Subject: Driverless counterbalanced pallet stacker, 120 a year

Dear design office,

We supply machine builders with the transport between their machines, and they sell it on as part of their lines. We need a driverless, counterbalanced forklift stacker that finds its own way, picks up a pallet, sets it down at a machine and charges itself.

It carries 800 kg with the load's centre 500 mm from the fork face, and lifts it 1,600 mm. The pallets are 1,000 x 1,200 mm, taken from the long side, with 100 mm of entry height. Doors are 1,400 mm wide and 2,400 mm high, and the truck should be no longer than 2,400 mm. Many machines stand under a mezzanine at 2,400 mm, where it must set pallets down at 900 mm. Later we want a version that lifts a lighter load to 4 m and passes the same doors.

It works indoors at 5 to 40 °C, on concrete with hollows up to 3 mm and short 4% ramps. We need 1 m/s on long runs, a full laden lift within 20 s, and 4 hours between charges, driving half the time with 20 full lifts an hour. Empty, it should weigh about 1,800 kg, so that a 3 t goods lift takes it laden. It must comply with ISO 3691-4 and see people on all sides.

Our customers' fitters must be able to change the battery and whatever drives and steers the truck without removing the mast or the counterweight.

We plan 120 trucks a year at a works cost of at most €38,000 each. The maker is a plate and welding shop with its own machine tools. Tooling may cost €20,000 in all, and the assembly bay has a 1 t hoist.

Regards,
Purchasing, line equipment

The designer's answer:

**What has to balance**

I put y = 0 at the front face of the moving mast, with the forks toward minus y and z up from the floor. The fork face comes out at y -92, so the load's centre lies at -592. Everything in front of the front axle tips the truck, so the axle must stand as far forward as it can.

Two 85 mm polyurethane rollers at each front corner let me put it at y 57. The lever to the load is then 649 mm. My mass estimate is 2,066 kg, centred 457 mm behind that axle. The margin is 2,066 x 457 / (800 x 649) = 1.82. A 200 mm wheel with the same gap behind the nose would put the axle 57 mm further back, and the margin would fall to 1.46.

Laden, the rear wheels carry (944 - 519) kg m / 0.733 m = 580 kg, or 5.7 kN, nearly all of it on the steered wheel at y 790. The four front rollers share the rest, about 570 kg each against a rating of 750. A hollow under one can throw up to 1,140 kg on its neighbour: their tyres' give has to be worked out, or a stronger roller bought. Empty is the worst case at the rear: 944 / 0.733 = 1,288 kg, so I buy a drive wheel rated at 1,400. That 9% rests on an estimated mass, so the wheel load has to be weighed before release. The rollers' 25 mm axles of 42CrMo4 see about 5.6 kN x 43 mm / 1,530 mm³ = 157 MPa.

The counterweight is about a tonne. The shop can't cast it, a mould would eat the tooling money, and one block of nearly 900 kg on the deck would leave the hoist little to spare. I stack flame-cut S235 plates instead: three of 60 mm and three of 100, with two keel weights under the deck. Even uncut, the largest would be 744 x 510 x 100 mm, or 298 kg. Four M16 rods tie the stack between the deck and a 10 mm bridge plate, which also carries the electrics.

**Driving on one wheel**

Two driven wheels at the rear, steered by their speed difference, would need front wheels that swivel. There is no height for that under 5.6 kN a roller. One steered drive wheel lets the front rollers stay fixed.

On a 4% ramp the laden truck needs 2,866 x 9.81 x 0.04 + 550 N of rolling drag = 1,675 N. At 115 mm radius that is 193 N m. The motor and 30:1 gearbox give 4.8 x 30 x 0.92 = 132 N m continuously and 330 at peak, so short ramps are within reach. On the level, 63 N m is enough.

Turning the wheel on the spot takes an estimated 170 N m. A 400 W servo through 208:1 gives 1.27 x 208 x 0.8 = 211 N m. The drive hangs from a bought slewing bearing rated at 173 kN static. Bearing seat and steering gearbox bore are cut in one holding, so the gear mesh needs no setting.

With one rigid wheel at the rear, the corner castors must not lift it out of a hollow. Each sits on an 8 x 54 mm spring-steel leaf, 375 mm free, which gives 28 N/mm. In a 3 mm hollow the two castors take about 330 N, and the drive wheel keeps more than 5 kN.

**Lifting under a mezzanine**

The mast must not grow while a pallet rises to 900 mm, and the same layout must later reach 4 m. Two stages under a 2,400 mm door, run out until their upper rollers leave the rails, end near 3.6 m. Three stages with 2,100 mm of closed height can pass 4 m, so I accept two more rails.

A central ram of 50 mm bore and 500 mm stroke lifts the carriage 1,000 mm through chains. Two 35 mm side rams then push the middle stage 300 mm, and a second pair of chains pulls the inner stage up 600.

Pressure sets the order. The central ram needs (2 x 947 + 8) x 9.81 / 1,963 mm² = 95 bar. The side rams need (74 + 2 x 1,037) x 9.81 / 1,924 mm² = 110 bar. The carriage therefore moves first without a sequence valve. At 6 l/min the strokes take 9.8 + 5.8 = 15.6 s. A check valve holds the load, and the relief valve opens at 130 bar, which is about 1,150 kg on the forks. The truck tips at 944 / 0.649 = 1,455 kg.

The rails are sawn S355 channel, 90 x 40 x 10, with 69.5 mm rollers between the flanges. The long chains carry 5.1 kN each against a strength of 33. Their plates press hard on the C45 pulleys, so the treads are induction-hardened.

The ram's hose and one 5 mm cable cross the mast on acetal sheaves. The hose rolls at 47.7 mm inside radius, with 45 allowed. On its smaller sheave the cable rolls at 8.8 diameters, with 7.5 allowed. Sprung blocks keep both taut.

**Forks**

The blades are 1,053 mm long, so they pass right under the 1,000 mm pallet. Lowered, their tops lie at 83 mm, inside the 100 mm entry. Each shank is flame-cut S355, 100 x 44 mm: 3,924 N x 522 mm / 32,270 mm³ = 63 MPa, and three times that load still gives 190 against a yield of 315 in 100 mm plate. Without help from the tang inside it, the blade's root would see 3,924 N x 474 mm / 25,000 mm³ = 74 MPa, and its weld has yet to be worked out for fatigue. The blade is a bent 5 mm channel closed by a sole, which leaves room for a sensor in the tip. A tang on the shank runs 180 mm into it.

**Skin, sight and wiring**

Injection moulds for panels of this size would swallow the tooling budget several times over. At 120 a year I vacuum-form nine covers in ABS and trim them on a router. The two front skirts are flat strips bent hot, and the front panel is 2 mm sheet steel.

A lidar on a post finds the way. Safety scanners sit in all four corners. The tail is open from 92 to 155 mm, so each rear scanner sees right across it.

Driving half the time takes about 0.4 kW, the electronics 0.15 and 20 lifts an hour 0.17. A 48 V, 100 Ah battery, used to 80%, lasts 3.84 / 0.72 = 5.3 h. The drive unit's four leads are one loom, coiled round the steering axis, which only tightens or opens at full lock.

**Putting together and taking apart**

Chassis, mast stages, carriage, forks and post are welded and painted first. Rollers, castors and scanners follow, then the drive unit from above. The mast is assembled on its own, hoisted in and bolted by its feet. Then come the slabs, bridge, electrics, battery, forks and covers.

For service, the battery slides out to the right on acetal strips. The steering motor lifts 95 mm and comes out at the rear. With the truck on stands, gearbox, ring gear and slewing bearing drop through the deck, and the travel motor is lowered after them: the gear is 318 mm over its teeth and the well is 330. Mast and counterweight stay in place.

**Check against the brief**

- Payload 800 kg at 500 mm: met standing on the level, margin 1.82; braking, ramps and a raised load are still to be calculated. Deeper pallets, 1,200 mm lengthwise, are not rated.
- Lift 1,600 mm and entry height 100 mm: met, fork top from 83 to 1,683.
- Doors and length: met, 952 wide (1,200 with a pallet), 2,100 high with the mast down, 2,180 long.
- 900 mm under the mezzanine: met, fork top reaches 1,083 before the mast rises. That order rests on pressures without friction, to be tested.
- A 4 m version: room left in the rails; rams, chains and stability still to be worked out.
- 1 m/s: met at 1.2, but only with the drive end leading and the forks below 500 mm. Only the drive wheel brakes, and I estimate a 0.9 m skid forks first, so that direction is held to 0.3 m/s.
- 4% ramp: met on torque, with the load kept uphill; grip to be tested.
- 3 mm hollows: met by calculation for the drive wheel, to be tested; open for the paired front rollers.
- Full lift in 20 s: met, 15.6 s.
- 4 hours: 5.3 by calculation, to be tested.
- Mass 1,800 kg: missed, at about 2,066. The extra weight buys grip and braking on the single wheel. Laden it comes to 2,866 kg, only 134 kg inside the lift's 3 t and on an estimate, so it must be weighed before it rides. Before release the buyer must say whether 2,066 kg may stand; if not, 266 kg must come out, mostly from the slabs, and tipping margin, grip and braking have to be worked out again. The model still has those 266 kg in it.
- Service access: met for battery, steering motor and travel gearbox; lowering the travel motor past the drive plate is tight, to be tested.
- Finding its way, and charging itself through two 60 A contacts at the tail: to be tested.
- Heat, ISO 3691-4 and all-round detection: to be tested. A 1,200 mm pallet carried low blocks the front scanners' view, 103 to 135 mm up, so a carrying height above it must be set first.
- 1 t hoist: met. No slab passes 298 kg, and the mast is only part of the 2,066 - 1,000 - 75 = 991 kg beside counterweight and battery.
- Works cost and tooling: not costed; both need pricing against €38,000 and €20,000 before release. Plate counterweight, formed covers and bought drives serve both.

design.py (build123d, millimetres) builds the pieces and their assembly, and ends with product, the parts list, where each made piece names the folder of its shop programs. Its other words: bodies: what moves as one, the first standing still; joins: how the copies of a body hold; joints: a tree, each at 0 in the pose drawn; couples: gears, screws, belts and cables; rolls: how it runs on the floor; springs: their two ends; cables: drawn only; order: each copy with the way it comes from, and how far; show: about six seconds of the product at work; along: threaded on before the wire is fixed; carries: the load of its use; yearly: how many are made in a year; spec: the ratings, loads, sizes and flows of such a product; drives: what moves each axis; tools: tool points with their payload; unit: two parts of one bought reducer or screw. Part 1 of 5:

FILE: design.py
"""Autonomous counterbalanced forklift stacker: 800 kg, 1,600 mm of lift. The forks point to -y."""
import math
from functools import cache

from build123d import *


SIDES = (-1, 1)
UP, DOWN, FORE, AFT, EAST, WEST = (0, 0, 1), (0, 0, -1), (0, -1, 0), (0, 1, 0), (1, 0, 0), (-1, 0, 0)
ON = (Align.CENTER, Align.CENTER, Align.MIN)
UNDER = (Align.CENTER, Align.CENTER, Align.MAX)

# Metric screws: pitch, tap drill, clearance hole, socket head, hexagon across flats, nut height
PITCH = {3: 0.5, 4: 0.7, 5: 0.8, 6: 1, 8: 1.25, 10: 1.5, 12: 1.75, 16: 2}
TAP_DRILL = {3: 2.5, 4: 3.3, 5: 4.2, 6: 5, 8: 6.8, 10: 8.5, 12: 10.2, 16: 14}
CLEAR = {3: 3.4, 4: 4.5, 5: 5.5, 6: 6.6, 8: 9, 10: 11, 12: 13.5, 16: 17.5}
SOCKET_HEAD = {3: 5.5, 4: 7, 5: 8.5, 6: 10, 8: 13, 10: 16, 12: 18, 16: 24}
BUTTON_HEAD = {5: 9.5, 6: 10.5, 8: 14}
FLATS = {10: 16, 12: 18, 16: 24}
NUT_H, NYLON_H = {10: 8.4, 12: 10.8, 16: 14.8}, 0.3  # a lock nut's collar, in diameters
SUNK_HEAD = 2.24  # ISO 10642 head, in diameters

# Chassis
HALF_W, NOSE_Y, TAIL_Y = 470, -10, 1015
DECK_TOP, DECK_T, DECK_EDGE = 205, 20, 10
DECK_Z = DECK_TOP - DECK_T
SILL_Z, SKIN_T, SKIN_SEAM_Y = 36, 6, 750
NOSE_CHAMFER, NOSE_R, TAIL_R = 14, 12, 60
DECK_SEAM_R, DECK_SEAM_DEPTH = 3, 0.5  # the skins' seam runs on over the deck as a routed groove
BEAM_X, BEAM_T, BEAM_Y = 351, 25, 15
BEAM_OUT = BEAM_X + BEAM_T
CROSS_Y, CROSS_T = (221, 510), 20
CHEEK_T, CHEEK_TOP = 20, 305
POCKET_Z, FRONT_POCKET_TOP, REAR_POCKET_TOP, POCKET_R = 70, 152, 155, 18
FRONT_POCKET_Y, REAR_POCKET_Y = 96, 800
GUARD_T, GUARD_OUT, GUARD_WALL = 40, 6, 15
FRONT_GUARD_Y, REAR_GUARD_Y = 110, 790
GUARD_SCREW_Y = ((265, 330), (950, 982))  # reached from under the truck, with the mast in place
GUARD_SCREW_Z = POCKET_Z - GUARD_T / 2
GUARD_NOSE, GUARD_BAR = NOSE_Y - GUARD_OUT, 26
NOSE_SCREW_Y = GUARD_NOSE + GUARD_BAR / 2  # ties the guard's front bar to a lug of the beam
SCANNER_X, SCANNER_Y, SCANNER_W, SCANNER_PITCH = 419, (40, 941), 80, 62
SCANNER_BASE, SCANNER_D, SCANNER_H = 37, 74, 96
SILL_DUCT = (560, 150)  # scanner cables cross the beam here
DECK_DUCT = (160, 585)  # and rise through the deck here
SCAN_SLOT_Z, TAIL_PLATE_T = 92, 20  # the tail is open from here to the pockets' top, so that each rear scanner sees right across it
CHARGE_Z, CHARGE_PITCH = (SILL_Z + SCAN_SLOT_Z) / 2, 170  # below the scanners' plane

# Load rollers and castors
AXLE_Y, ROLLER_D, ROLLER_W = 57, 85, 75
AXLE_Z = ROLLER_D / 2
PIN_D, PIN_SEAT_D, PIN_PRESS, PIN_PLAY, PIN_END, PIN_SINK = 25, 28, 0.05, 0.02, 4.5, 0.5
SEAT_MOUTH = 29.5
SPACER_T, SPACER_D, SPACER_BORE = 4, 33, PIN_D + 0.2
SHIM_T, SHIM_D = 1, 35  # DIN 988; its thickness is chosen at assembly, to take up the tolerance of plates and welds
CLIP_T, CLIP_GROOVE, CLIP_SLOT = 1.2, 23.9, 1.3  # DIN 471 for 25 mm
CASTOR_X, CASTOR_Y, CASTOR_TRAIL, CASTOR_D, CASTOR_W = 405, 845, 18, 60, 34
LEAF_Z, LEAF_T, LEAF_W, LEAF_Y, LEAF_SCREW_Y = 82, 8, 54, 408, (424, 454)
LEAF_CRANK, LEAF_BENDS, LEAF_R, LEAF_SET = 10, (520, 785), 40, 0.5  # the first bend is made LEAF_SET degrees further than it sits
LEAF_BLOCK_Z, LEAF_BLOCK_H, LEAF_STOP_Y = LEAF_Z + LEAF_CRANK + LEAF_T, 25, (745, 778)

# Drive and steering
STEER_Y, WHEEL_D, WHEEL_W, WHEEL_PCD = 790, 230, 75, 90
WHEEL_Z = WHEEL_D / 2
WELL_D = 330
MODULE, GEAR_TEETH, PINION_TEETH, GEAR_W, BACKLASH = 3, 104, 20, 25, 0.15
GEAR_Z, GEAR_BORE, GEAR_HUB = 264, 146, 2
CENTRES, PINION_ANGLE = MODULE * (GEAR_TEETH + PINION_TEETH) / 2, 37 * 360 / GEAR_TEETH  # the servo stands at the right rear, just inside the rear cover
SLEW_D, SLEW_OD, SLEW_B, SLEW_PCI, SLEW_PCO, SLEW_N, SLEW_SINK = 160, 295, 35, 184, 270, 12, 10.8
SLEW_Z = GEAR_Z + GEAR_W + GEAR_HUB
SLEW_SEAT, SLEW_RECESS, STEER_SPIGOT, PILOT_PLAY, PAD_DEPTH = SLEW_Z + SLEW_B, 3, 70, 0.05, 1  # the pinion passes through the servo's bore
DRIVE_PLATE_Z, DRIVE_PLATE_T = SLEW_SEAT - SLEW_RECESS, 25
DRIVE_PLATE_TOP = DRIVE_PLATE_Z + DRIVE_PLATE_T
WALL_X, WALL_T, WALL_Y, WALL_SCREW_Y = 172, 25, (645, 945), (675, 795, 915)
FLANGE_T, FLANGE_PCD, FLANGE_ANGLES = 12, 244, (75, 128, 180, 232, 285)
LAY_X, HELICAL_RATIO, BEVEL_RATIO, PLANET_RATIO = 70, 5, 6, 40
MOTOR_D, MOTOR_TOP, BRAKE_H, ENCODER_H = 140, 520, 48, 40
MOTOR_FOOT, MOTOR_PILOT, MOTOR_PCD, MOTOR_ANGLES, MOTOR_THREAD = GEAR_Z + 5, (80, 4), 120, (75, 145, 215, 285), 17
STEER_FLANGE_PCD, STEER_SHAFT, KEY_W, KEY_L = 100, 20, 6, 22
STOP_T, STOP_ANGLE, STOP_PIN_D, STOP_PIN_BORE, STOP_PIN_H = 10, 95, 30, 10.5, 55
STOP_SCREWS = ((-135, 75), (135, 75))
LIMIT_X, LIMIT_Y = 100, 43  # the switches face the stop sleeve and see it at 93 degrees
# The drive unit's four leads are one loom in a spiral wrap. It is clipped at both ends of a coil round the steering axis, which full lock winds to R92 or opens to R123
LOOM_D, LOOP_R, LOOP_WRAP, LOOP_Z, LOOP_ROOM = 20, 105, 630, 660, 280
LOOP_ARM_T, LOOP_ARM_SCREWS, LOOP_HANGER_T = 6, ((50, -9), (50, 9)), 8

# Counterweight and bridge
SLAB_X, SLAB_Y, SLAB_T, SLABS = 360, (460, 962), 60, 3
SLAB_EAR_X, SLAB_FRONT = 290, 490  # between the tie rods' ears the slabs stand back, where their weight counts for more
BAY_X, BAY_Y, DUCT_X, DUCT_Y = 202, 548, 118, 620
UPPER_SLAB_X, UPPER_SLAB_Y, UPPER_SLAB_T, UPPER_SLABS = 372, 970, 100, 3
UPPER_SLAB_Z, MOUTH_X, MOUTH_Y = DECK_TOP + SLABS * SLAB_T, (-168, 104), 860
PACKER_Z, PACKER_T, PACKER_X, PACKER_W = UPPER_SLAB_Z + UPPER_SLABS * UPPER_SLAB_T, 20, (170, 350), 50
KEEL_X, KEEL_Y, KEEL_T, KEEL_SCREWS = (168, 349), (590, 935), 150, ((310, 640), (310, 830), (230, 735))
TIE_RODS = [(s * 318, y) for s in SIDES for y in (488, 905)]
BRIDGE_Z, BRIDGE_T, BRIDGE_Y = PACKER_Z + PACKER_T, 10, 285
BRIDGE_TOP = BRIDGE_Z + BRIDGE_T
STAY_X, STAY_SCREW_Y = (174, 214), 192
BAY_DUCT, FAN_Y, FAN_PITCH = (160, 585), 682, 105
SERVO_DUCT, BRIDGE_DUCT_D = (-140, 925), 40
PEDESTAL_X, PEDESTAL_T, PEDESTAL_Y = 102, 8, (620, 935)
STOP_BAR_Z, STOP_BAR_T, STOP_BAR_W, STOP_BUTTON = 890, 6, 64, (290, 847)
RISER_D, RISER_BORE, RISER_H, RISER_T = 52, 45, 24, 4
SERVICE_Z, SERVICE_T, SERVICE_X = 752, 4, (-72, -24, 24, 72)  # pendant socket, reset button, sounder, isolator

# Battery, power pack and electrics
BATTERY_X, BATTERY_Y, BATTERY_H, BATTERY_EAR = (-335, 125), (285, 445), 460, 25
BATTERY_SCREWS = [(BATTERY_X[0] + 13, y) for y in (315, 415)]
KEEPER_T, STRIP_T, STRIP_W, STRIP_X, STRIP_SCREW_X, STRIP_SINK, STRIP_BUSH_D = 10, 10, 36, (-345, 122), (-270, -90, 90), 1, 18
BATTERY_Z = DECK_TOP + STRIP_T
STRIP_SCREWS = [(x, y) for x in STRIP_SCREW_X for _, y in BATTERY_SCREWS]
PLUG_AT, PLUG_W, PLUG_H, PLUG_L, POLE_PITCH = (-327, 380, 620), 34, 70, 50, 11  # on the end that faces the right door
SOCKET_SCREWS, SOCKET_THREAD = [(41, t * 20) for t in SIDES], 14
PACK_AT, TANK_W, TANK_H, MANIFOLD_H, PUMP_MOTOR_H = (245, 360), 165, 255, 60, 175
PACK_SCREWS = [(PACK_AT[0] + s * 96, PACK_AT[1] + t * 55) for s in SIDES for t in SIDES]
PLATE_T, EAR_T = 8, 3
PLATE_TOP = BRIDGE_TOP + PLATE_T
PLATE_SCREWS = [(s * 275, y) for s in SIDES for y in (335, 800)]
# Each device: centre x, centre y, width, depth, height
DEVICES = {"pump drive": (195, 430, 140, 120, 55), "travel drive": (212, 722, 140, 120, 55), "steering drive": (0, 505, 120, 64, 45),
           "contactor 1": (-25, 400, 45, 60, 70), "contactor 2": (55, 400, 45, 60, 70), "fuse": (-25, 338, 90, 30, 32), "branch fuses": (102, 338, 80, 30, 32),
           "converter": (-195, 430, 130, 100, 40), "computer": (-212, 722, 140, 120, 60), "safety controller": (-252, 590, 60, 90, 80), "safety relay": (-190, 512, 90, 45, 50),
           "precharge": (15, 452, 90, 32, 30)}
BOARD_AT, BOARD_W, BOARD_D, BOARD_T, BOARD_INSET, STANDOFF_H = (252, 592), 80, 100, 1.6, 5, 8

# Body
BODY_X, BODY_Y, BODY_R = 402, (207, 1005), (55, 80)
SIDE_LEAN, FRONT_LEAN, REAR_LEAN = 1.5, 1.1, 2.5
CROWN_Y, CROWN_Z, CROWN_R, SHOULDER_R, ROOF_TOP, FLAT_R = 730, 968, (1000, 1750), 45, 945, 30
COVER_T, SEAM, SPLIT_X, COVER_Z, ROOF_Z, REAR_SKIRT_TOP = 4, 1.6, 345, 208, 784, 348
ROOF_GROOVE_X, DOOR_GROOVE_Y, DOOR_GROOVE_TURN = 275, 305, 65
TRIM_LINE = [(838, 1000), (818, 470, 250), (703, 338, 30), (290, 258, 200), (180, 258)]
SKIRT_LINE = [(1040, 356), (722, 287, 600), (270, 224, 200), (180, 224)]
SKIRT_SEAM = [(700, 304), (765, 250, 60), (780, 180)]
LIGHT_SLOT = [(690, 323, 7.5), (346, 261, 7.5), (356, 243, 7.5), (680, 298, 7.5)]
RIB_Y, RIB_W, RIB_T, RIB_FOOT, RIB_REACH = (310, 715, 870), 40, 3, 34, 62
REAR_RIB_X, REAR_RIB_T, TAIL_SCREW_Z = 200, 5, (280, 400, 670)
TAIL_WASHER, TAIL_SQUEEZE = (5.3, 15, 1.5), 0.25  # rubber washers let the plastic creep and grow under the screws
PANEL_T, PANEL_Z, PANEL_SCREW_Z, PANEL_SCREW_X = 2, 150, 165, (-290, -60, 60, 290)
VENT_X, VENT_L, VENT_Z, VENT_PITCH = 305, 58, (250, 738), 11
PANEL_RAIL_T, PANEL_RAIL_X, PANEL_RAIL_Y = 20, 137, 262
PANEL_RAIL_Z = BRIDGE_TOP + PANEL_RAIL_T / 2
RAM_PORT_Z, FEED_Z, WIRE_DUCT_Z, PANEL_DUCT_D, SENSOR_DUCT_D = 330, 745, 240, 30, 18
RAM_DUCT_Z, FEED_DUCT_Z = RAM_PORT_Z + 4, FEED_Z + 11  # the hoses pass the panel on their bends

# Sensor post
POST_Y, POST_W, POST_WALL = 902, 90, 4
POST_DUCT_Y, POST_DUCT_D = POST_Y - 5, 50
LID_X, LID_Y, LID_T, LID_SCREWS = 135, (560, 962), 8, [(s * 80, y) for s in SIDES for y in (645, 745)]
POST_SCREWS, LID_WASHER_D = [(s * 125, 910) for s in SIDES], 21  # washers as thick as the roof keep the screws' force off the plastic
LID_TOP = ROOF_TOP + LID_T
COWL_X, COWL_Y, COWL_TOP, COWL_R, COWL_T = (116, 96), (780, 955), 1095, 32, 3
FOOT_SENSOR_Z, FOOT_SENSOR_PITCH, COWL_PLUG_Y, COWL_PLUG_D = 1034, 76, 880, 18
SLEEVE_W, SLEEVE_WALL, SLEEVE_Z = 100, 4, (1540, 1682)
SLEEVE_PLAY = (SLEEVE_W - POST_W) / 2 - SLEEVE_WALL  # for the tubes' tolerance and inside seam; the sleeve is pulled against the post's front to be welded
HOOD_X, HOOD_Z, HOOD_T, HOOD_D = 168, 1648, 20, 92
POD_X, POD_BACK, POD_W, POD_D, POD_H, POD_PITCH = 112, 20, 74, 68, 110, 30
POD_Y = POST_Y + POD_BACK
CAP_T, COLLAR_D, COLLAR_H, COLLAR_FLOOR, COLLAR_PITCH = 8, 140, 46, 14, 56
LIDAR_D, LIDAR_BASE_D, LIDAR_TOP, LIDAR_PCD, RING_Z = 118, 130, 1864, 116, 1823
THROAT_W, THROAT_R, THROAT_H, THROAT_TAPER = 98, 24, 72, 3
POST_TOP = SLEEVE_Z[1]
THROAT_Z, COLLAR_Z = POST_TOP + CAP_T, POST_TOP + CAP_T + THROAT_H

# Mast: rails of channel 90 x 40 x 10, flanges inward; *_X is the outside of the web
RAIL_D, RAIL_W, RAIL_T, RAIL_Z, MAST_TOP = 90, 40, 10, 60, 2100
INNER_X, MIDDLE_X, OUTER_X, OUTER_Y, OUTER_Z = 220, 265, 310, 30, 95
OUTER_REAR = OUTER_Y + RAIL_D
HOOP_T, HOOP_Z, HOOP_Y, HOOP_R = 50, (1936, 2046), (215, 260), 80
OUTER_TOP = HOOP_Z[1] + HOOP_T
CUFF_T, CUFF_Z, CUFF_SCREW_Z = 6, 1843, 2064
FOOT_T, FOOT_TOP, FOOT_REAR = 20, 300, 212
FOOT_BOLT, FOOT_BOLTS_INSIDE = (62, 270), [(OUTER_REAR + 24, z) for z in (85, 200, 240)]  # their washers lie 3 clear of the foot's 6 mm fillet weld
BASE_Z, BASE_T, BASE_TONGUE = 35, 20, 130
BASE_TOP = BASE_Z + BASE_T
BRACE_T, BRACE_Y = 40, 170
BRACE_Z = BRIDGE_Z - BRACE_T
HEADER_T = 30
HEADER_Z = MAST_TOP - HEADER_T
LOW_TIE_T, LOW_TIE_GAP, LOW_TIE_TOP, LOW_TIE_SCREW_Z = 12, 4, 120, (75, 105)
LOW_TIE_Y = RAIL_D + LOW_TIE_GAP + LOW_TIE_T
SEAT_Z, SEAT_T, YOKE_Z, YOKE_T = 125, 50, 835, 40
TOP_TIE = (25, 45)
GUIDE_D, GUIDE_W, GUIDE_SEAT, GUIDE_REACH, GUIDE_PLAY = 69.5, 20, 7, 35, 0.4
MIDDLE_GUIDE_Z, INNER_GUIDE_Z, CARRIAGE_GUIDE_Z = (150, 650), (120, 620), (130, 560)
STUB_HOLE, STUB_SPIGOT, STUB_PAD = 9, 8, (20, 15, 48)
SIDE_RAM, SIDE_RAM_D, SIDE_RAM_BORE, SIDE_RAM_FLAT, SIDE_RAM_TOP, MAST_STROKE = (240, 178), 45, 35, 19, 2000, 300
RAM_FEED_D, BLEED_D, BLEED_L = 5, 8, 12
RAM_Y, RAM_D, RAM_TOP, RAM_STROKE, RAM_OUT = 130, 60, 915, 500, 12
RAM_LUG, YOKE_Y = (62, 141), 126
END_STOP_Z = CARRIAGE_GUIDE_Z[1] + 2 * (RAM_STROKE - RAM_OUT) + 46

# Chains: leaf chain LH0834; a pulley carries a whole number of links
LINK, LINK_H, LINK_WAIST, CHAIN_W, CHAIN_CORE = 12.7, 11.8, 8, 17, 11
TOP_WRAP, HEAD_WRAP = 12, 10
TOP_R, HEAD_R = (LINK / 2 / math.sin(math.pi / 2 / k) for k in (TOP_WRAP, HEAD_WRAP))
TOP_AXIS, HEAD_Z = (148, 2009), 1189
PULLEY_Z, BEARING_D, BEARING_W, SHEAVE_PLAY = (-2, 25), 52, 20.6, 0.4  # bearing 3205
SHEAVE_W, SHEAVE_ROOT, SHEAVE_RIM, SHEAVE_GROOVE = 20, 47.5, 58, 7.5
HEAD_SHEAVE_W, HEAD_SHEAVE_ROOT, HEAD_SHEAVE_RIM, HEAD_SHEAVE_GROOVE = 12, 41.5, 46.5, 3
BEARING_SEAT, BEARING_SHOULDER = BEARING_D - 0.02, 46  # N7
SEAT_RELIEF = 52.6  # run-out for the grinding wheel at the seat's shoulder
BORE_CLIP_T, BORE_GROOVE, BORE_SLOT = 2, 55, 2.15  # DIN 472 for 52 mm
HANGER_X, HANGER_T, HEAD_T, HEAD_BELOW, GUARD_SHEET = 131, 20, 30, 52, 2
TOP_CHAIN_X = HANGER_X - SPACER_T - BEARING_W / 2
TOP_SHEAVE_X = HANGER_X + HANGER_T + SPACER_T + (SHEAVE_PLAY + SHEAVE_W) / 2
HEAD_CHAIN_X = HEAD_T / 2 + SPACER_T + BEARING_W / 2
HEAD_SHEAVE_X = -(HEAD_T / 2 + 2 * SPACER_T + BEARING_W + SHIM_T + (SHEAVE_PLAY + HEAD_SHEAVE_W) / 2)
HEAD_HALF = 48  # header and chain guard stand so near that no slack chain, hose or cable can climb its flange
TOP_LINKS, HEAD_LINKS = (98, 112, 28), (20, 38, 38)  # dead strand, hanging strand, live strand

# Carriage and forks
UPRIGHT_X, UPRIGHT_T, UPRIGHT_Y, CARRIAGE_Z = 321, 25, (-63, 12), (58, 840)
UPRIGHT_HOLES, MAIN_BAR_HOLE, TOP_BAR_VENT, VENT_D = ((-16, 246), (-16, 816)), (294, 257), (305, -20), 5.5
BAR_Y, BAR_T, MAIN_BAR_Z, LOW_BAR_TOP = -48, 25, (243, 358), 118
TOP_BAR_Z, TOP_BAR, TOP_BAR_Y, TOP_BAR_BOLT_X, LUG_T = 740, (30, 75, 4), -35, (245, 290), 10
BAR_SLEEVE_D, BAR_SLEEVE_WALL = 16, 2.5
SIDE_PLATE_T = 15
SIDE_PLATE_WELD_TOP, SIDE_PLATE_RISE, SIDE_PLATE_BLEND = 330, 15, 35
SIDE_PLATE_X = INNER_X - RAIL_T - GUIDE_REACH
SHELF_Z, SHELF_T = 150, 25
SHELF_TOP = SHELF_Z + SHELF_T
CAMERA_Y, HEEL_SWITCH_X, WIRE_AT, JUNCTION_AT, JUNCTION_PITCH = 0, 135, (70, 55), (-86, 48), 14
HEEL_SENSOR_H, HEEL_BEAM, HEEL_DUCT_Y = 20, 14, 27  # the beam runs 29 above the blades, and a EUR pallet's deck rises 44
FORK_X, FORK_W = 228, 100  # outside spread 556, for the EUR 3 pallet (1,000 x 1,200, ISO 6780) taken from its long side: the blades pass all three rows of its blocks
FORK_FACE, FORK_TIP, FORK_Z, BLADE_H, BLADE_T, SHANK_TOP, HEEL_R = -92, -1145, 52, 55, 5, 624, 22
FORK_TOP = FORK_Z + BLADE_H
BLADE_ROOT = FORK_FACE - HEEL_R - 4
TAPER_L, TAPER_H, SHANK_EYE = 108, 7, (-70, 603)
TANG_L, TANG_W, TANG_Z, FORK_DUCT_Z, FORK_DUCT_D = 180, 88, (62, 99), 81, 18
HOOK_H, HOOK_BACK, HOOK_PLAY, FORK_SCREW_Y = 34, -5, 2, -35
HOOK_EYE = (-17, MAIN_BAR_Z[1] + 16)  # the shank is screwed down here while its tang is milled
WINDOW_Y, WINDOW_W, TIP_LID_Y, TIP_SENSOR_Y = (-1132, -1016), 68, -1042, -1085
LOAD_CENTRE, PAYLOAD = 500, 800


def way_of(s):
    """Outward along x on that side."""
    return (s, 0, 0)


def at(point, way=UP):
    """A place whose z axis looks along way."""
    return Location(Plane(origin=point, z_dir=way))


def around(diameter, angles, centre=(0, 0)):
    return [(centre[0] + diameter / 2 * math.cos(math.radians(a)), centre[1] + diameter / 2 * math.sin(math.radians(a))) for a in angles]


def square(pitch, centre=(0, 0)):
    return [(centre[0] + s * pitch / 2, centre[1] + t * pitch / 2) for s in SIDES for t in SIDES]


def level(spots, z):
    return [(x, y, z) for x, y in spots]


def both(half):
    """The corners of an outline's right half, followed by their mirror images."""
    return [*half, *[(-c[0], *c[1:]) for c in reversed(half)]]


def rectangle(u0, u1, v0, v1, r=0):
    return [(u0, v0, r), (u1, v0, r), (u1, v1, r), (u0, v1, r)]


def course(corners, closed=True):
    """Lines and arcs through corners (u, v) or (u, v, radius)."""
    points, count, stations = [Vector(c[0], c[1]) for c in corners], len(corners), []
    for k, (p, c) in enumerate(zip(points, corners)):
        if len(c) < 3 or not c[2]:
            stations.append((p,))
            continue
        a, b = (points[k - 1] - p).normalized(), (points[(k + 1) % count] - p).normalized()
        half = math.acos(a.dot(b)) / 2
        leg = c[2] / math.tan(half)
        stations.append((p + a * leg, p + (a + b).normalized() * (c[2] / math.sin(half) - c[2]), p + b * leg))
    edges = []
    for here, following in zip(stations, stations[1:] + stations[:closed]):
        if len(here) == 3:
            edges.append(Edge.make_three_point_arc(*here))
        if (following[0] - here[-1]).length > 1e-6:
            edges.append(Edge.make_line(here[-1], following[0]))
    return edges


def profile(corners, plane=Plane.XY):
    """The face inside the corners, looking along the plane's normal."""
    face = Face(Wire(course(corners)))
    return plane * (face if face.normal_at().Z > 0 else -face)


def beside(line, gap):
    """The same open line, gap to its left."""
    points, out = [Vector(c[0], c[1]) for c in line], []
    ways = [(b - a).normalized() for a, b in zip(points, points[1:])]
    for c, p, a, b in zip(line, points, ways[:1] + ways, ways + ways[-1:]):
        q = p + Vector(-a.Y - b.Y, a.X + b.X) * (gap / (1 + a.dot(b)))
        out.append((q.X, q.Y, c[2] - math.copysign(1, a.cross(b).Z) * gap) if len(c) > 2 else (q.X, q.Y))
    return out


def strap(line, thickness, plane=Plane.XY):
    """The section of a bent sheet that lies to the left of the line."""
    return profile([*line, *reversed(beside(line, thickness))], plane)


def across(y):
    """The plane of x and z at y; it looks forward."""
    return Plane.XZ.offset(-y)


def holes(spots, way, d, depth):
    """Plain holes into a face that looks along way."""
    with Locations(*[at(p, way) for p in spots]):
        Cylinder(d / 2, depth, align=UNDER, mode=Mode.SUBTRACT)


def drilled(spots, way, d, depth):
    """Blind holes that end in the drill's point."""
    holes(spots, way, d, depth)
    with Locations(*[at(p, way) * Pos(0, 0, -depth) for p in spots]):
        Cone(0, d / 2, 0.3 * d, align=UNDER, mode=Mode.SUBTRACT)


def tapped(spots, way, d, depth):
    """Blind threads, drilled three pitches deeper."""
    drilled(spots, way, TAP_DRILL[d], depth + 3 * PITCH[d])
    holes(spots, way, d, depth)


def sunk(spots, way, d, depth, deeper=0):
    """Countersunk clearance holes."""
    mouth = SUNK_HEAD * d / 2 + deeper
    holes(spots, way, CLEAR[d], depth)
    with Locations(*[at(p, way) for p in spots]):
        Cone(CLEAR[d] / 2, mouth, mouth - CLEAR[d] / 2, align=UNDER, mode=Mode.SUBTRACT)


def pin_seat(y, z, x0, x1):
    """A reamed seat along x, with a lead-in at each mouth."""
    holes([(x1, y, z)], EAST, PIN_SEAT_D, x1 - x0)
    with Locations(at((x0, y, z), WEST), at((x1, y, z), EAST)):
        Cone(PIN_SEAT_D / 2, SEAT_MOUTH / 2, (SEAT_MOUTH - PIN_SEAT_D) / 2, align=UNDER, mode=Mode.SUBTRACT)


def block(x0, x1, y0, y1, z0, z1, r=0, mode=Mode.ADD):
    """A block with rounded upright edges."""
    extrude(profile(rectangle(x0, x1, y0, y1, r), Plane.XY.offset(z0)), amount=z1 - z0, mode=mode)


def boss(point, way, d, length):
    with Locations(at(point, way)):
        Cylinder(d / 2, length, align=ON)


def turned(corners, mode=Mode.ADD):
    """The body that (radius, z) corners sweep about z."""
    revolve(profile(corners, Plane.XZ), Axis.Z, mode=mode)


# ---------------------------------------------------------------- chassis

def side_x(z, wall=0):
    return BODY_X - wall - (z - DECK_TOP) * math.tan(math.radians(SIDE_LEAN))


def front_y(z, wall=0):
    return BODY_Y[0] + wall + (z - DECK_TOP) * math.tan(math.radians(FRONT_LEAN))


def rear_y(z, wall=0):
    return BODY_Y[1] - wall - (z - DECK_TOP) * math.tan(math.radians(REAR_LEAN))


PEG_IN, RIB_SCREW_IN = RIB_FOOT - 10, RIB_REACH - 14
PEGS = [(s * (side_x(DECK_TOP, COVER_T) - PEG_IN), y) for s in SIDES for y in RIB_Y] + [(s * REAR_RIB_X, rear_y(DECK_TOP, COVER_T) - PEG_IN) for s in SIDES]
DOOR_PEGS, DOOR_SCREWS = ([(s * (side_x(BRIDGE_TOP, COVER_T) - RIB_SCREW_IN), y) for s in SIDES for y in ys] for ys in (RIB_Y[:2], RIB_Y[2:]))
RIB_SCREWS = [(s * REAR_RIB_X, rear_y(BRIDGE_TOP, COVER_T) - RIB_SCREW_IN) for s in SIDES]
SCANNERS = [(s * SCANNER_X, y) for s in SIDES for y in SCANNER_Y]
SCANNER_SCREWS = [p for centre in SCANNERS for p in square(SCANNER_PITCH, centre)]
KEEL_BOLTS = [(s * x, y) for s in SIDES for x, y in KEEL_SCREWS]
NOSE_CORNER = [(HALF_W - NOSE_CHAMFER, NOSE_Y, NOSE_R), (HALF_W, NOSE_Y + NOSE_CHAMFER, NOSE_R)]
DECK_RIM = [(BEAM_X, NOSE_Y), *NOSE_CORNER, (HALF_W, TAIL_Y, TAIL_R)]
DECK_SEAM_Y, DECK_SEAM_LIFT = SKIN_SEAM_Y - SEAM / 2, DECK_SEAM_R - DECK_SEAM_DEPTH
DECK_SEAM = [(BODY_X, DECK_TOP + DECK_SEAM_LIFT), (HALF_W + DECK_SEAM_LIFT, DECK_TOP + DECK_SEAM_LIFT, DECK_EDGE + DECK_SEAM_LIFT), (HALF_W + DECK_SEAM_LIFT, DECK_Z + DECK_SEAM_R)]


def make_deck():
    with BuildPart() as deck:
        extrude(profile(both([(BEAM_X, CROSS_Y[0]), *DECK_RIM]), Plane.XY.offset(DECK_Z)), amount=DECK_T)
        rim = [e for e in deck.edges().group_by(Axis.Z)[-1] if abs(e.center().X) > BEAM_X + 1 or e.center().Y > CROSS_Y[1]]
        fillet(rim, DECK_EDGE)
        for s in SIDES:
            seam = across(DECK_SEAM_Y) * Wire(course([(s * x, *rest) for x, *rest in DECK_SEAM], closed=False))
            with BuildSketch(Plane(seam @ 0, z_dir=way_of(s))):
                Circle(DECK_SEAM_R)
            sweep(path=seam, mode=Mode.SUBTRACT)
            with Locations(seam @ 0, seam @ 1):
                Sphere(DECK_SEAM_R + 0.02, mode=Mode.SUBTRACT)
        holes([(0, STEER_Y, DECK_TOP)], UP, WELL_D, DECK_T)
        holes([(s * DECK_DUCT[0], DECK_DUCT[1], DECK_TOP) for s in SIDES], UP, 50, DECK_T)
        holes(level(TIE_RODS, DECK_TOP), UP, CLEAR[16], DECK_T)
        holes(level(BATTERY_SCREWS + PACK_SCREWS, DECK_TOP), UP, 10, DECK_T)
        holes(level(PEGS + STRIP_SCREWS, DECK_TOP), UP, 6, DECK_T)
        sunk(level(KEEL_BOLTS, DECK_TOP), UP, 12, DECK_T)
        tapped(level(SCANNER_SCREWS, DECK_Z), DOWN, 5, 10)
    return deck.part


def make_beam():
    nose, arch = NOSE_Y + SKIN_T, (CASTOR_Y - 65, CASTOR_Y + 60, LEAF_Z + 25)
    with BuildPart() as beam:
        extrude(profile([(BEAM_Y, 18, 10), (AXLE_Y + 38, 18, 10), (AXLE_Y + 52, SILL_Z), (arch[0], SILL_Z), (arch[0], arch[2], 15), (arch[1], arch[2], 15), (arch[1], SILL_Z),
                         (TAIL_Y, SILL_Z), (TAIL_Y, SCAN_SLOT_Z), (SCANNER_Y[1], SCAN_SLOT_Z, 10), (SCANNER_Y[1], REAR_POCKET_TOP, 10), (TAIL_Y - SKIN_T, REAR_POCKET_TOP),
                         (TAIL_Y - SKIN_T, DECK_Z), (nose, DECK_Z), (nose, FRONT_POCKET_TOP), (BEAM_Y, FRONT_POCKET_TOP, 12),
                         (BEAM_Y, POCKET_Z, 8), (GUARD_NOSE, POCKET_Z, 4), (GUARD_NOSE, POCKET_Z - GUARD_T, 4), (BEAM_Y, POCKET_Z - GUARD_T)], Plane.YZ), amount=BEAM_T)
        pin_seat(AXLE_Y, AXLE_Z, 0, BEAM_T)
        holes([(BEAM_T, *SILL_DUCT)], EAST, 36, BEAM_T)
        holes([(BEAM_T, y, GUARD_SCREW_Z) for pair in GUARD_SCREW_Y for y in pair], EAST, CLEAR[10], BEAM_T)
        for x, way in ((0, WEST), (BEAM_T, EAST)):  # from both faces, so that one beam serves either side
            sunk([(x, NOSE_SCREW_Y, GUARD_SCREW_Z)], way, 10, BEAM_T)
    return beam.part


def make_cross_member():
    with BuildPart() as member:
        extrude(profile(rectangle(-BEAM_X, BEAM_X, SILL_Z, DECK_Z), across(CROSS_T)), amount=CROSS_T)
        holes([(x, 0, PANEL_SCREW_Z) for x in PANEL_SCREW_X], FORE, 6, CROSS_T)
    return member.part


def make_mast_cheek():
    with BuildPart() as cheek:
        extrude(profile([(20, 100), (108, 100, 10), (108, 64), (CROSS_Y[0], 64), (CROSS_Y[0], DECK_TOP), (173, DECK_TOP, 10), (173, 262, 20), (100, CHEEK_TOP, 25), (20, CHEEK_TOP, 25)], Plane.YZ), amount=CHEEK_T)
        holes([(CHEEK_T, *FOOT_BOLT)], EAST, CLEAR[16], CHEEK_T)
        holes([(CHEEK_T, *p) for p in FOOT_BOLTS_INSIDE], EAST, 16, CHEEK_T)
    return cheek.part


SIDE_SKIN_LINE = [(BEAM_X, NOSE_Y), *NOSE_CORNER, (HALF_W, SKIN_SEAM_Y - SEAM)]
REAR_SKIN_LINE = both([(HALF_W, SKIN_SEAM_Y), (HALF_W, TAIL_Y, TAIL_R)])


def make_left_skin():
    with BuildPart() as skin:
        extrude(strap(SIDE_SKIN_LINE, SKIN_T, Plane.XY.offset(SILL_Z)), amount=DECK_Z - SILL_Z)
        pocket = [(NOSE_Y - 5, 0), (FRONT_GUARD_Y + 1, 0), (FRONT_GUARD_Y + 1, POCKET_Z + 1), (FRONT_POCKET_Y, POCKET_Z + 1), (FRONT_POCKET_Y, FRONT_POCKET_TOP, POCKET_R), (NOSE_Y - 5, FRONT_POCKET_TOP)]
        extrude(profile(pocket, Plane.YZ), amount=HALF_W + 5, mode=Mode.SUBTRACT)
    return skin.part


def make_right_skin():
    return mirror(make_left_skin(), Plane.YZ)


def make_rear_skin():
    with BuildPart() as skin:
        extrude(strap(REAR_SKIN_LINE, SKIN_T, Plane.XY.offset(SILL_Z)), amount=DECK_Z - SILL_Z)
        pocket = [(REAR_GUARD_Y - 1, 0), (TAIL_Y + 5, 0), (TAIL_Y + 5, REAR_POCKET_TOP), (REAR_POCKET_Y, REAR_POCKET_TOP, POCKET_R), (REAR_POCKET_Y, POCKET_Z + 1), (REAR_GUARD_Y - 1, POCKET_Z + 1)]
        extrude(profile(pocket, Plane.YZ), amount=HALF_W + 5, both=True, mode=Mode.SUBTRACT)
    return skin.part


def make_tail_plate():
    """Joins the beams' ends below the scanners' plane, and carries the charging contacts."""
    with BuildPart() as plate:
        extrude(profile(rectangle(-BEAM_X, BEAM_X, SILL_Z, SCAN_SLOT_Z), across(TAIL_Y)), amount=TAIL_PLATE_T)
        holes([(s * CHARGE_PITCH / 2, TAIL_Y, CHARGE_Z) for s in SIDES], AFT, 6, TAIL_PLATE_T)
        holes([(0, TAIL_Y, CHARGE_Z)], AFT, 30, TAIL_PLATE_T)
    return plate.part


def make_front_guard():
    """Screwed to the beam at both ends, it closes a frame round the outer load roller. With it off, the roller slides off its axle and the scanner drops out of its pocket."""
    out, inside, nose, bar = HALF_W + GUARD_OUT, HALF_W + GUARD_OUT - GUARD_WALL, GUARD_NOSE, GUARD_NOSE + GUARD_BAR
    skin, heel, toe = HALF_W - SKIN_T - 1, GUARD_SCREW_Y[0][1] + 16, BEAM_OUT + 40
    with BuildPart() as guard:
        extrude(profile([(BEAM_OUT, nose), (out - NOSE_CHAMFER, nose, 8), (out, nose + NOSE_CHAMFER, 8), (out, FRONT_GUARD_Y, 3), (skin, FRONT_GUARD_Y, 2.5), (skin, FRONT_GUARD_Y + 30, 10), (toe, FRONT_GUARD_Y + 80, 30),
                         (toe, heel, 4), (BEAM_OUT, heel), (BEAM_OUT, AXLE_Y + 47), (inside, AXLE_Y + 47, 12), (inside, bar, 12), (BEAM_OUT, bar)]), amount=GUARD_T / 2, both=True)
        tapped([(BEAM_OUT, y, 0) for y in (NOSE_SCREW_Y, *GUARD_SCREW_Y[0])], WEST, 10, 24)
    return guard.part


def make_rear_guard():
    out, inside, tail = HALF_W + GUARD_OUT, HALF_W + GUARD_OUT - GUARD_WALL, TAIL_Y + GUARD_OUT
    with BuildPart() as guard:
        extrude(profile([(out, REAR_GUARD_Y, 4), (out, tail, TAIL_R + GUARD_OUT), (BEAM_OUT, tail), (BEAM_OUT, CASTOR_Y + 58), (inside, CASTOR_Y + 58, 30), (inside, REAR_GUARD_Y, 4)]), amount=GUARD_T / 2, both=True)
        tapped([(BEAM_OUT, y, 0) for y in GUARD_SCREW_Y[1]], WEST, 10, 24)
    return guard.part


def make_leaf_block():
    with BuildPart() as seat:
        block(BEAM_OUT - CASTOR_X, CASTOR_X - BEAM_OUT, LEAF_Y, LEAF_SCREW_Y[1] + 16, 0, LEAF_BLOCK_H)
        holes([(0, y, 0) for y in LEAF_SCREW_Y], DOWN, 10, LEAF_BLOCK_H)
    return seat.part


def make_leaf_stop():
    """The leaf meets it when the castor has risen 13; from there on the castor props a leaning truck."""
    with BuildPart() as stop:
        block(BEAM_OUT - CASTOR_X, CASTOR_X - BEAM_OUT, *LEAF_STOP_Y, 0, LEAF_BLOCK_H)
    return stop.part


LEAF_END = CASTOR_Y + 26
LEAF_LINE = [(LEAF_Y, LEAF_CRANK), (LEAF_BENDS[0], LEAF_CRANK, LEAF_R), (LEAF_BENDS[1], 0, LEAF_R + LEAF_T), (LEAF_END, 0)]


def make_castor_leaf():
    """Free for 375, it presses its castor down with 80 N, and 28 N more a millimetre: a hollow of 4 under a tyre worn by 5 leaves the laden drive wheel 4.9 kN."""
    with BuildPart() as leaf:
        extrude(strap(LEAF_LINE, LEAF_T, Plane.YZ), amount=LEAF_W / 2, both=True)
        block(-LEAF_W / 2, LEAF_W / 2, LEAF_Y, LEAF_END, 0, LEAF_CRANK + LEAF_T, 12, Mode.INTERSECT)
        holes([(0, y, LEAF_CRANK) for y in LEAF_SCREW_Y], DOWN, CLEAR[10], LEAF_T)
        holes([(0, CASTOR_Y, 0)], DOWN, CLEAR[12], LEAF_T)
    return leaf.part


def pin(seat, below, above):
    """A stepped pin, pressed into a plate from z = 0 to seat until its collar stops it, with a journal and a circlip groove at each end."""
    r, tight, root = (PIN_D - PIN_PLAY) / 2, (PIN_SEAT_D + PIN_PRESS) / 2, CLIP_GROOVE / 2
    low, high, near, collar = -below, seat + above, PIN_SINK, seat + SPACER_T
    with BuildPart() as made:
        turned([(0, low - PIN_END), (r - 1, low - PIN_END), (r, low - PIN_END + 1), (r, low - CLIP_SLOT), (root, low - CLIP_SLOT), (root, low), (r, low),
                (r, near), (tight - 0.3, near), (tight, near + 1), (tight, seat), (SPACER_D / 2, seat), (SPACER_D / 2, collar), (r, collar),
                (r, high), (root, high), (root, high + CLIP_SLOT), (r, high + CLIP_SLOT), (r, high + PIN_END - 1), (r - 1, high + PIN_END), (0, high + PIN_END)])
    return made.part


AXLE_STACK = (BEAM_T, SPACER_T + ROLLER_W + SHIM_T, SPACER_T + ROLLER_W)
TOP_STACK = (HANGER_T, SPACER_T + SHEAVE_W + SHEAVE_PLAY, SPACER_T + BEARING_W + SHIM_T)
HEAD_STACK = (HEAD_T, 2 * SPACER_T + BEARING_W + SHIM_T + HEAD_SHEAVE_W + SHEAVE_PLAY, SPACER_T + BEARING_W)


def make_axle():
    return pin(*AXLE_STACK)


def make_spacer():
    with BuildPart() as spacer:
        Cylinder(SPACER_D / 2, SPACER_T, align=ON)
        Hole(SPACER_BORE / 2)
    return spacer.part


def make_shim():
    with BuildPart() as shim:
        turned(rectangle(PIN_D / 2, SHIM_D / 2, 0, SHIM_T))
    return shim.part


def make_circlip():
    inner, lug, gap = CLIP_GROOVE / 2, 4.4, 4.2
    with BuildPart() as ring:
        with BuildSketch():
            with Locations((0, 0.6)):
                Circle(inner + 2.4)
            with Locations((0, -0.6 * inner)):
                Rectangle(gap + 8, inner + lug, align=(Align.CENTER, Align.MAX))
            Circle(inner + lug, mode=Mode.INTERSECT)
            Circle(inner, mode=Mode.SUBTRACT)
            Rectangle(gap, inner + 2 * lug, align=(Align.CENTER, Align.MAX), mode=Mode.SUBTRACT)
            with Locations(*[(s * 4.1, -13.8) for s in SIDES]):
                Circle(1, mode=Mode.SUBTRACT)
        extrude(amount=CLIP_T)
    return ring.part


def inner_ring(bore, pitch, width):
    """A bearing's inner ring; its rolling elements are drawn as one ridge."""
    r, ridge = pitch / 2 - 0.05, min(width / 6, 3)
    with BuildPart() as ring:
        turned([(bore / 2, 0), (r, 0), (r, width / 2 - ridge), (r + ridge, width / 2), (r, width / 2 + ridge), (r, width), (bore / 2, width)])
    return ring.part


def outer_ring(pitch, outside, width, edge):
    r, ridge = pitch / 2 + 0.05, min(width / 6, 3)
    with BuildPart() as ring:
        turned([(r, 0), (outside / 2, 0, edge), (outside / 2, width, edge), (r, width), (r, width / 2 + ridge), (r + ridge, width / 2), (r, width / 2 - ridge)])
    return ring.part


def make_load_roller():
    return outer_ring(40, ROLLER_D, ROLLER_W, 5)


def make_load_roller_hub():
    return inner_ring(PIN_D, 40, ROLLER_W)


def make_castor_stem():
    with BuildPart() as stem:
        turned([(0, LEAF_Z - 19), (10, LEAF_Z - 19), (10, LEAF_Z - 16), (6, LEAF_Z - 16), (6, LEAF_Z - 8), (25, LEAF_Z - 8), (25, LEAF_Z, 2), (6, LEAF_Z), (6, LEAF_Z + 25), (0, LEAF_Z + 25)])
    return stem.part


def make_castor_fork():
    top, cheek = LEAF_Z - 8.05, CASTOR_W / 2 + 0.3
    with BuildPart() as fork:
        turned([(6.05, top - 7.9), (27, top - 7.9), (27, top, 2), (6.05, top)])
        for s in SIDES:
            extrude(profile([(-20, top - 4), (CASTOR_TRAIL - 8, CASTOR_D / 2 - 10, 6), (CASTOR_TRAIL + 12, CASTOR_D / 2 - 10, 8), (20, top - 4)], Plane.YZ.offset(s * cheek)), amount=s * 3)
        boss((-cheek - 5, CASTOR_TRAIL, CASTOR_D / 2), EAST, 10, 2 * cheek + 10)
    return fork.part


def make_castor_wheel():
    with BuildPart() as wheel:
        turned([(5.05, -CASTOR_W / 2), (CASTOR_D / 2, -CASTOR_W / 2, 4), (CASTOR_D / 2, CASTOR_W / 2, 4), (5.05, CASTOR_W / 2)])
    return wheel.part


def make_scanner():
    """Hangs head down from the deck; its window is a band round the head."""
    r, half = SCANNER_D / 2, SCANNER_W / 2
    with BuildPart() as scanner:
        block(-half, half, -half, half, -SCANNER_BASE, 0, 9)
        turned([(0, -SCANNER_BASE), (r, -SCANNER_BASE), (r, -50), (r - 4, -50), (r - 4, -SCANNER_H + 14), (r, -SCANNER_H + 14), (r, -SCANNER_H, 4), (0, -SCANNER_H)])
        holes(level(square(SCANNER_PITCH), 0), UP, CLEAR[5], SCANNER_BASE)
    return scanner.part


def make_scanner_window():
    r = SCANNER_D / 2
    with BuildPart() as window:
        turned(rectangle(r - 4, r - 1.5, -SCANNER_H + 14, -50))
    return window.part


def make_charging_block():
    with BuildPart() as base:
        block(-100, 100, -25, 25, 0, 14, 8)
        holes([(s * CHARGE_PITCH / 2, 0, 14) for s in SIDES], UP, CLEAR[6], 14)
        for s in SIDES:
            block(s * 38 - 28, s * 38 + 28, -18, 18, 10, 14, 4, Mode.SUBTRACT)
    return base.part


def make_charging_pad():
    with BuildPart() as pad:
        block(-28, 28, -18, 18, 0, 6, 4)
    return pad.part


# ---------------------------------------------------------------- drive and steering

SLEW_INNER_HOLES = around(SLEW_PCI, range(0, 360, 360 // SLEW_N))
SLEW_OUTER_HOLES = around(SLEW_PCO, range(15, 360, 360 // SLEW_N))
FLANGE_HOLES = around(FLANGE_PCD, FLANGE_ANGLES)
MOTOR_HOLES = around(MOTOR_PCD, MOTOR_ANGLES)
WHEEL_HOLES = around(WHEEL_PCD, range(0, 360, 72))
STEER_HOLES = around(STEER_FLANGE_PCD, range(45, 360, 90))
WALL_SCREWS = [(s * (WALL_X + WALL_T / 2), y) for s in SIDES for y in WALL_SCREW_Y]
LIMIT_SCREWS = [(s * LIMIT_X, LIMIT_Y + t * 9) for s in SIDES for t in SIDES]


(PINION_AT,) = around(2 * CENTRES, [PINION_ANGLE])
SERVO_X, SERVO_Y, SERVO_EAR = PINION_AT[0], STEER_Y + PINION_AT[1], 50
WALL_TOP, PAD_X, PLATE_HALF = DRIVE_PLATE_Z + PAD_DEPTH, WALL_X - 4, WALL_Y[1] - STEER_Y
STOP_HOLES, CLAMP_HOLES = [(-x, -y) for x, y in STOP_SCREWS], list(STOP_SCREWS)
DRIVE_PLATE_OUTLINE = [(-WALL_X - WALL_T, PLATE_HALF, 8), *both([(-WALL_X - WALL_T, -PLATE_HALF, 8)]), (WALL_X + WALL_T, PLATE_HALF, 8), (SERVO_X + SERVO_EAR + 20, PLATE_HALF, 20),
                       (SERVO_X + SERVO_EAR, PINION_AT[1] + SERVO_EAR, 12), (SERVO_X - SERVO_EAR, PINION_AT[1] + SERVO_EAR, 12), (SERVO_X - SERVO_EAR, PLATE_HALF, 8)]
DRIVE_PLATE_BORE = 236

def make_drive_wall():
    """Both walls' tops are faced in one plane after welding."""
    with BuildPart() as wall:
        extrude(profile(rectangle(*WALL_Y, DECK_TOP, WALL_TOP), Plane.YZ), amount=WALL_T / 2, both=True)
        tapped([(0, y, WALL_TOP) for y in WALL_SCREW_Y], UP, 12, 24)
    return wall.part


def make_drive_plate():
    """The slewing ring's seat, the steering gearbox's bore and the pads for the walls are cut in one holding, so the mesh needs no setting."""
    t = DRIVE_PLATE_T
    with BuildPart() as plate:
        extrude(profile(DRIVE_PLATE_OUTLINE), amount=t)
        holes([(0, 0, t)], UP, DRIVE_PLATE_BORE, t)
        holes([(0, 0, 0)], DOWN, SLEW_OD + PILOT_PLAY, SLEW_RECESS)
        holes([(*PINION_AT, t)], UP, STEER_SPIGOT + PILOT_PLAY, t)
        for s in SIDES:
            block(*sorted((s * PAD_X, s * BAY_X)), -BAY_X, BAY_X, 0, PAD_DEPTH, mode=Mode.SUBTRACT)
        holes(level(SLEW_OUTER_HOLES, t), UP, 10, t)
        tapped([(x + PINION_AT[0], y + PINION_AT[1], t) for x, y in STEER_HOLES], UP, 6, 12)
        holes(level(STOP_HOLES, t), UP, 8, t)
        holes(level(CLAMP_HOLES, t), UP, CLEAR[8], t)
        holes([(x, y - STEER_Y, t) for x, y in WALL_SCREWS], UP, CLEAR[12], t)
    return plate.part


def make_slew_outer_ring():
    with BuildPart() as ring:
        add(outer_ring((SLEW_D + SLEW_OD) / 2, SLEW_OD, SLEW_B, 1.5))
        holes(level(SLEW_OUTER_HOLES, 0), DOWN, CLEAR[10], SLEW_B)
        holes(level(SLEW_OUTER_HOLES, 0), DOWN, 17.5, SLEW_SINK)
    return ring.part


def make_slew_inner_ring():
    with BuildPart() as ring:
        add(inner_ring(SLEW_D, (SLEW_D + SLEW_OD) / 2, SLEW_B))
        holes(level(SLEW_INNER_HOLES, 0), DOWN, 10, SLEW_B)
    return ring.part


def teeth(count):
    """Involute teeth of 20 degrees, one centred on +x."""
    pitch_r, angle = MODULE * count / 2, math.radians(20)
    base, root, tip = pitch_r * math.cos(angle), pitch_r - 1.25 * MODULE, pitch_r + MODULE
    involute = lambda a: math.tan(a) - a
    half = lambda r: (math.pi * MODULE / 2 - BACKLASH) / 2 / pitch_r + involute(angle) - involute(math.acos(min(base / r, 1)))
    point = lambda r, a: Vector(r * math.cos(a), r * math.sin(a))
    radii, step, edges = [root + (tip - root) * k / 6 for k in range(7)], 2 * math.pi / count, []
    for a in (k * step for k in range(count)):
        edges += [Edge.make_spline([point(r, a - half(r)) for r in radii]),
                  Edge.make_three_point_arc(point(tip, a - half(tip)), point(tip, a), point(tip, a + half(tip))),
                  Edge.make_spline([point(r, a + half(r)) for r in reversed(radii)]),
                  Edge.make_three_point_arc(point(root, a + half(root)), point(root, a + step / 2), point(root, a + step - half(root)))]
    return Face(Wire(edges))


GEAR_SHOULDER_D, GEAR_SPIGOT_D, GEAR_SPIGOT_H = 206, SLEW_D - 0.06, 5


def make_ring_gear():
    top = GEAR_W + GEAR_HUB
    with BuildPart() as gear:
        extrude(teeth(GEAR_TEETH), amount=GEAR_W, dir=UP)
        turned([(0, GEAR_W), (GEAR_SHOULDER_D / 2, GEAR_W), (GEAR_SHOULDER_D / 2, top), (GEAR_SPIGOT_D / 2, top), (GEAR_SPIGOT_D / 2, top + GEAR_SPIGOT_H - 1), (GEAR_SPIGOT_D / 2 - 1, top + GEAR_SPIGOT_H), (0, top + GEAR_SPIGOT_H)])
        holes([(0, 0, 0)], DOWN, GEAR_BORE, top + GEAR_SPIGOT_H)
        Cone(GEAR_BORE / 2 + 1, GEAR_BORE / 2, 1, align=ON, mode=Mode.SUBTRACT)
        sunk(level(SLEW_INNER_HOLES, 0), DOWN, 10, top)
        holes(level(FLANGE_HOLES, 0), DOWN, 10, GEAR_W)
    return gear.part


KEYWAY_TO = STEER_SHAFT / 2 + 2.8  # DIN 6885
KEY_SEAT = Plane((STEER_SHAFT / 2 - 3.5, 0, GEAR_W / 2), UP, EAST)


def make_pinion():
    with BuildPart() as pinion:
        extrude(teeth(PINION_TEETH), amount=GEAR_W, dir=UP)
        holes([(0, 0, 0)], DOWN, STEER_SHAFT, GEAR_W)
        block(0, KEYWAY_TO, -KEY_W / 2, KEY_W / 2, 0, GEAR_W, mode=Mode.SUBTRACT)
    return pinion.part


def make_key():
    with BuildPart() as key:
        with BuildSketch():
            SlotOverall(KEY_L, KEY_W)
        extrude(amount=KEY_W)
        chamfer(key.faces().sort_by(Axis.Z)[0].edges() + key.faces().sort_by(Axis.Z)[-1].edges(), 0.3)
    return key.part


PINION_Z = GEAR_Z + 1
STEER_BOX_TOP = DRIVE_PLATE_TOP - PINION_Z + 90


def make_steering_shaft():
    """Output shaft and planet carrier; z = 0 is the pinion's underside."""
    with BuildPart() as shaft:
        turned([(0, 0.5), (STEER_SHAFT / 2 - 0.5, 0.5), (STEER_SHAFT / 2, 1), (STEER_SHAFT / 2, GEAR_W), (13, GEAR_W), (13, STEER_BOX_TOP - 70), (32, STEER_BOX_TOP - 70), (32, STEER_BOX_TOP - 25), (0, STEER_BOX_TOP - 25)])
        with BuildSketch(KEY_SEAT):
            SlotOverall(KEY_L, KEY_W)
        extrude(amount=KEY_W, mode=Mode.SUBTRACT)
        holes([(0, 0, STEER_BOX_TOP - 25)], UP, 14.2, 25)
        holes([(0, 0, 0.5)], DOWN, 6, 16)
    return shaft.part


def make_steering_gearbox():
    """With the rear cover off and its four screws out, the servo lifts 95 with its pinion on, and comes out rearward."""
    seat, top = DRIVE_PLATE_TOP - PINION_Z, STEER_BOX_TOP
    with BuildPart() as case:
        block(-45, 45, -45, 45, seat, seat + 10, 8)
        turned([(0, GEAR_W + 6), (STEER_SPIGOT / 2 - 1, GEAR_W + 6), (STEER_SPIGOT / 2, GEAR_W + 7), (STEER_SPIGOT / 2, seat), (40, seat), (40, top, 3), (0, top)])
        turned([(0, 0), (13.05, 0), (13.05, top - 70.05), (33, top - 70.05), (33, top - 10), (7.05, top - 10), (7.05, top), (0, top)], Mode.SUBTRACT)
        holes(level(STEER_HOLES, seat + 10), UP, CLEAR[6], 10)
    return case.part


def make_steering_stator():
    with BuildPart() as stator:
        block(-30, 30, -30, 30, 0, 105, 7)
        boss((0, 0, 105), UP, 54, 25)  # absolute encoder
        turned([(0, 0), (7.05, 0), (7.05, 14.95), (15.5, 14.95), (15.5, 90.05), (7.05, 90.05), (7.05, 115), (0, 115)], Mode.SUBTRACT)
        block(30, 42, -9, 9, 70, 98, 2)  # power and encoder sockets
    return stator.part


def make_steering_rotor():
    with BuildPart() as rotor:
        turned([(0, -48), (7, -48), (7, 15), (15, 15), (15, 90), (7, 90), (7, 112), (0, 112)])
    return rotor.part


def make_drive_gearbox():
    """About the steering axis, with the floor at z = 0; the wheel runs on its -x side.
    With the truck on stands it unscrews from below and drops through the deck's well, and so do the ring gear and the slewing ring."""
    case_z = WHEEL_D + 3
    with BuildPart() as case:
        boss((0, 0, GEAR_Z - FLANGE_T), UP, 280, FLANGE_T)
        boss((0, 0, GEAR_Z), UP, GEAR_BORE - 0.1, MOTOR_FOOT - GEAR_Z)
        boss((LAY_X, 0, case_z), UP, 132, GEAR_Z - case_z)
        boss((0, 0, case_z), UP, 56, GEAR_Z - case_z)
        boss((42, 0, WHEEL_Z), EAST, 176, 72)
        block(42, 108, -42, 42, WHEEL_Z, case_z, 12)
        holes([(104, 0, WHEEL_Z)], EAST, 152, 48)
        holes([(42, 0, WHEEL_Z)], WEST, 45.1, 68)
        holes([(LAY_X, 0, GEAR_Z - 6)], UP, 119, 20)
        holes([(LAY_X, 0, GEAR_Z - 6)], UP, 24.1, 90)
        holes([(0, 0, MOTOR_FOOT)], UP, 25, 31)
        holes([(0, 0, MOTOR_FOOT)], UP, MOTOR_PILOT[0] + PILOT_PLAY, MOTOR_PILOT[1] + 0.5)
        holes(level(MOTOR_HOLES, MOTOR_FOOT), UP, CLEAR[8], MOTOR_FOOT - GEAR_Z + FLANGE_T)
        holes(level(FLANGE_HOLES, GEAR_Z), UP, CLEAR[10], FLANGE_T)
    return case.part


def make_layshaft():
    """Helical wheel above, bevel pinion below."""
    with BuildPart() as shaft:
        turned([(0, WHEEL_Z + 48), (9, WHEEL_Z + 48), (12, WHEEL_Z + 72), (12, GEAR_Z - 25.95), (57.5, GEAR_Z - 25.95), (57.5, GEAR_Z - 6.05), (0, GEAR_Z - 6.05)])
    return shaft.part


def make_wheel_shaft():
    """Pilot, wheel flange and crown wheel; z runs along the axle."""
    with BuildPart() as shaft:
        turned([(0, 12), (24, 12), (24.95, 13), (24.95, 22), (60, 22), (60, 41.9), (22.5, 41.9), (22.5, 83), (72, 83), (72, 95), (40, 103.9), (22.5, 103.9), (22.5, 109), (0, 109)])
        holes(level(WHEEL_HOLES, 22), DOWN, 12, 19.9)
    return shaft.part


def make_wheel_centre():
    half, rim = WHEEL_W / 2, WHEEL_D / 2 - 20
    with BuildPart() as centre:
        turned([(25, 10), (rim - 10, 10, 6), (rim - 10, -half), (rim, -half), (rim, half), (rim - 10, half), (rim - 10, 22, 6), (25, 22)])
        holes(level(WHEEL_HOLES, 10), DOWN, CLEAR[12], 12)
    return centre.part


def make_wheel_tyre():
    half, r = WHEEL_W / 2, WHEEL_D / 2
    with BuildPart() as tyre:
        turned([(r - 20, -half), (r, -half, 6), (r, half, 6), (r - 20, half)])
    return tyre.part


def make_motor_stator():
    """Its spigot centres it on the gearbox, and four screws from below hold it."""
    r, foot, pilot, tip = MOTOR_D / 2, MOTOR_FOOT, MOTOR_PILOT[0] / 2, MOTOR_FOOT - MOTOR_PILOT[1]
    with BuildPart() as stator:
        turned([(12.5, tip), (pilot - 1, tip), (pilot, tip + 1), (pilot, foot), (r, foot), (r, MOTOR_TOP, 3), (10.05, MOTOR_TOP), (10.05, MOTOR_TOP - 15), (60, MOTOR_TOP - 15), (60, MOTOR_TOP - 50), (40, MOTOR_TOP - 50),
                (40, foot + 60), (60, foot + 60), (60, foot + 20), (12.5, foot + 20)])
        with Locations((0, 0, DRIVE_PLATE_TOP + 25)), PolarLocations(r, 24):
            Box(10, 7, 115, align=ON, mode=Mode.SUBTRACT)  # cooling ribs
        block(-25, 25, r - 8, r + 26, MOTOR_TOP - 28, MOTOR_TOP - 6, 4)  # terminal box
        holes(level(MOTOR_HOLES, foot), DOWN, 8, MOTOR_THREAD)
    return stator.part


def make_motor_rotor():
    foot = MOTOR_FOOT
    with BuildPart() as rotor:
        turned([(0, GEAR_Z - 25), (11.5, GEAR_Z - 25), (11.5, foot), (12.45, foot), (12.45, foot + 20.05), (16, foot + 20.05), (16, foot + 60), (39.5, foot + 60), (39.5, MOTOR_TOP - 50), (14, MOTOR_TOP - 50),
                (14, MOTOR_TOP - 15.05), (10, MOTOR_TOP - 15.05), (10, MOTOR_TOP + BRAKE_H + 25), (0, MOTOR_TOP + BRAKE_H + 25)])
    return rotor.part
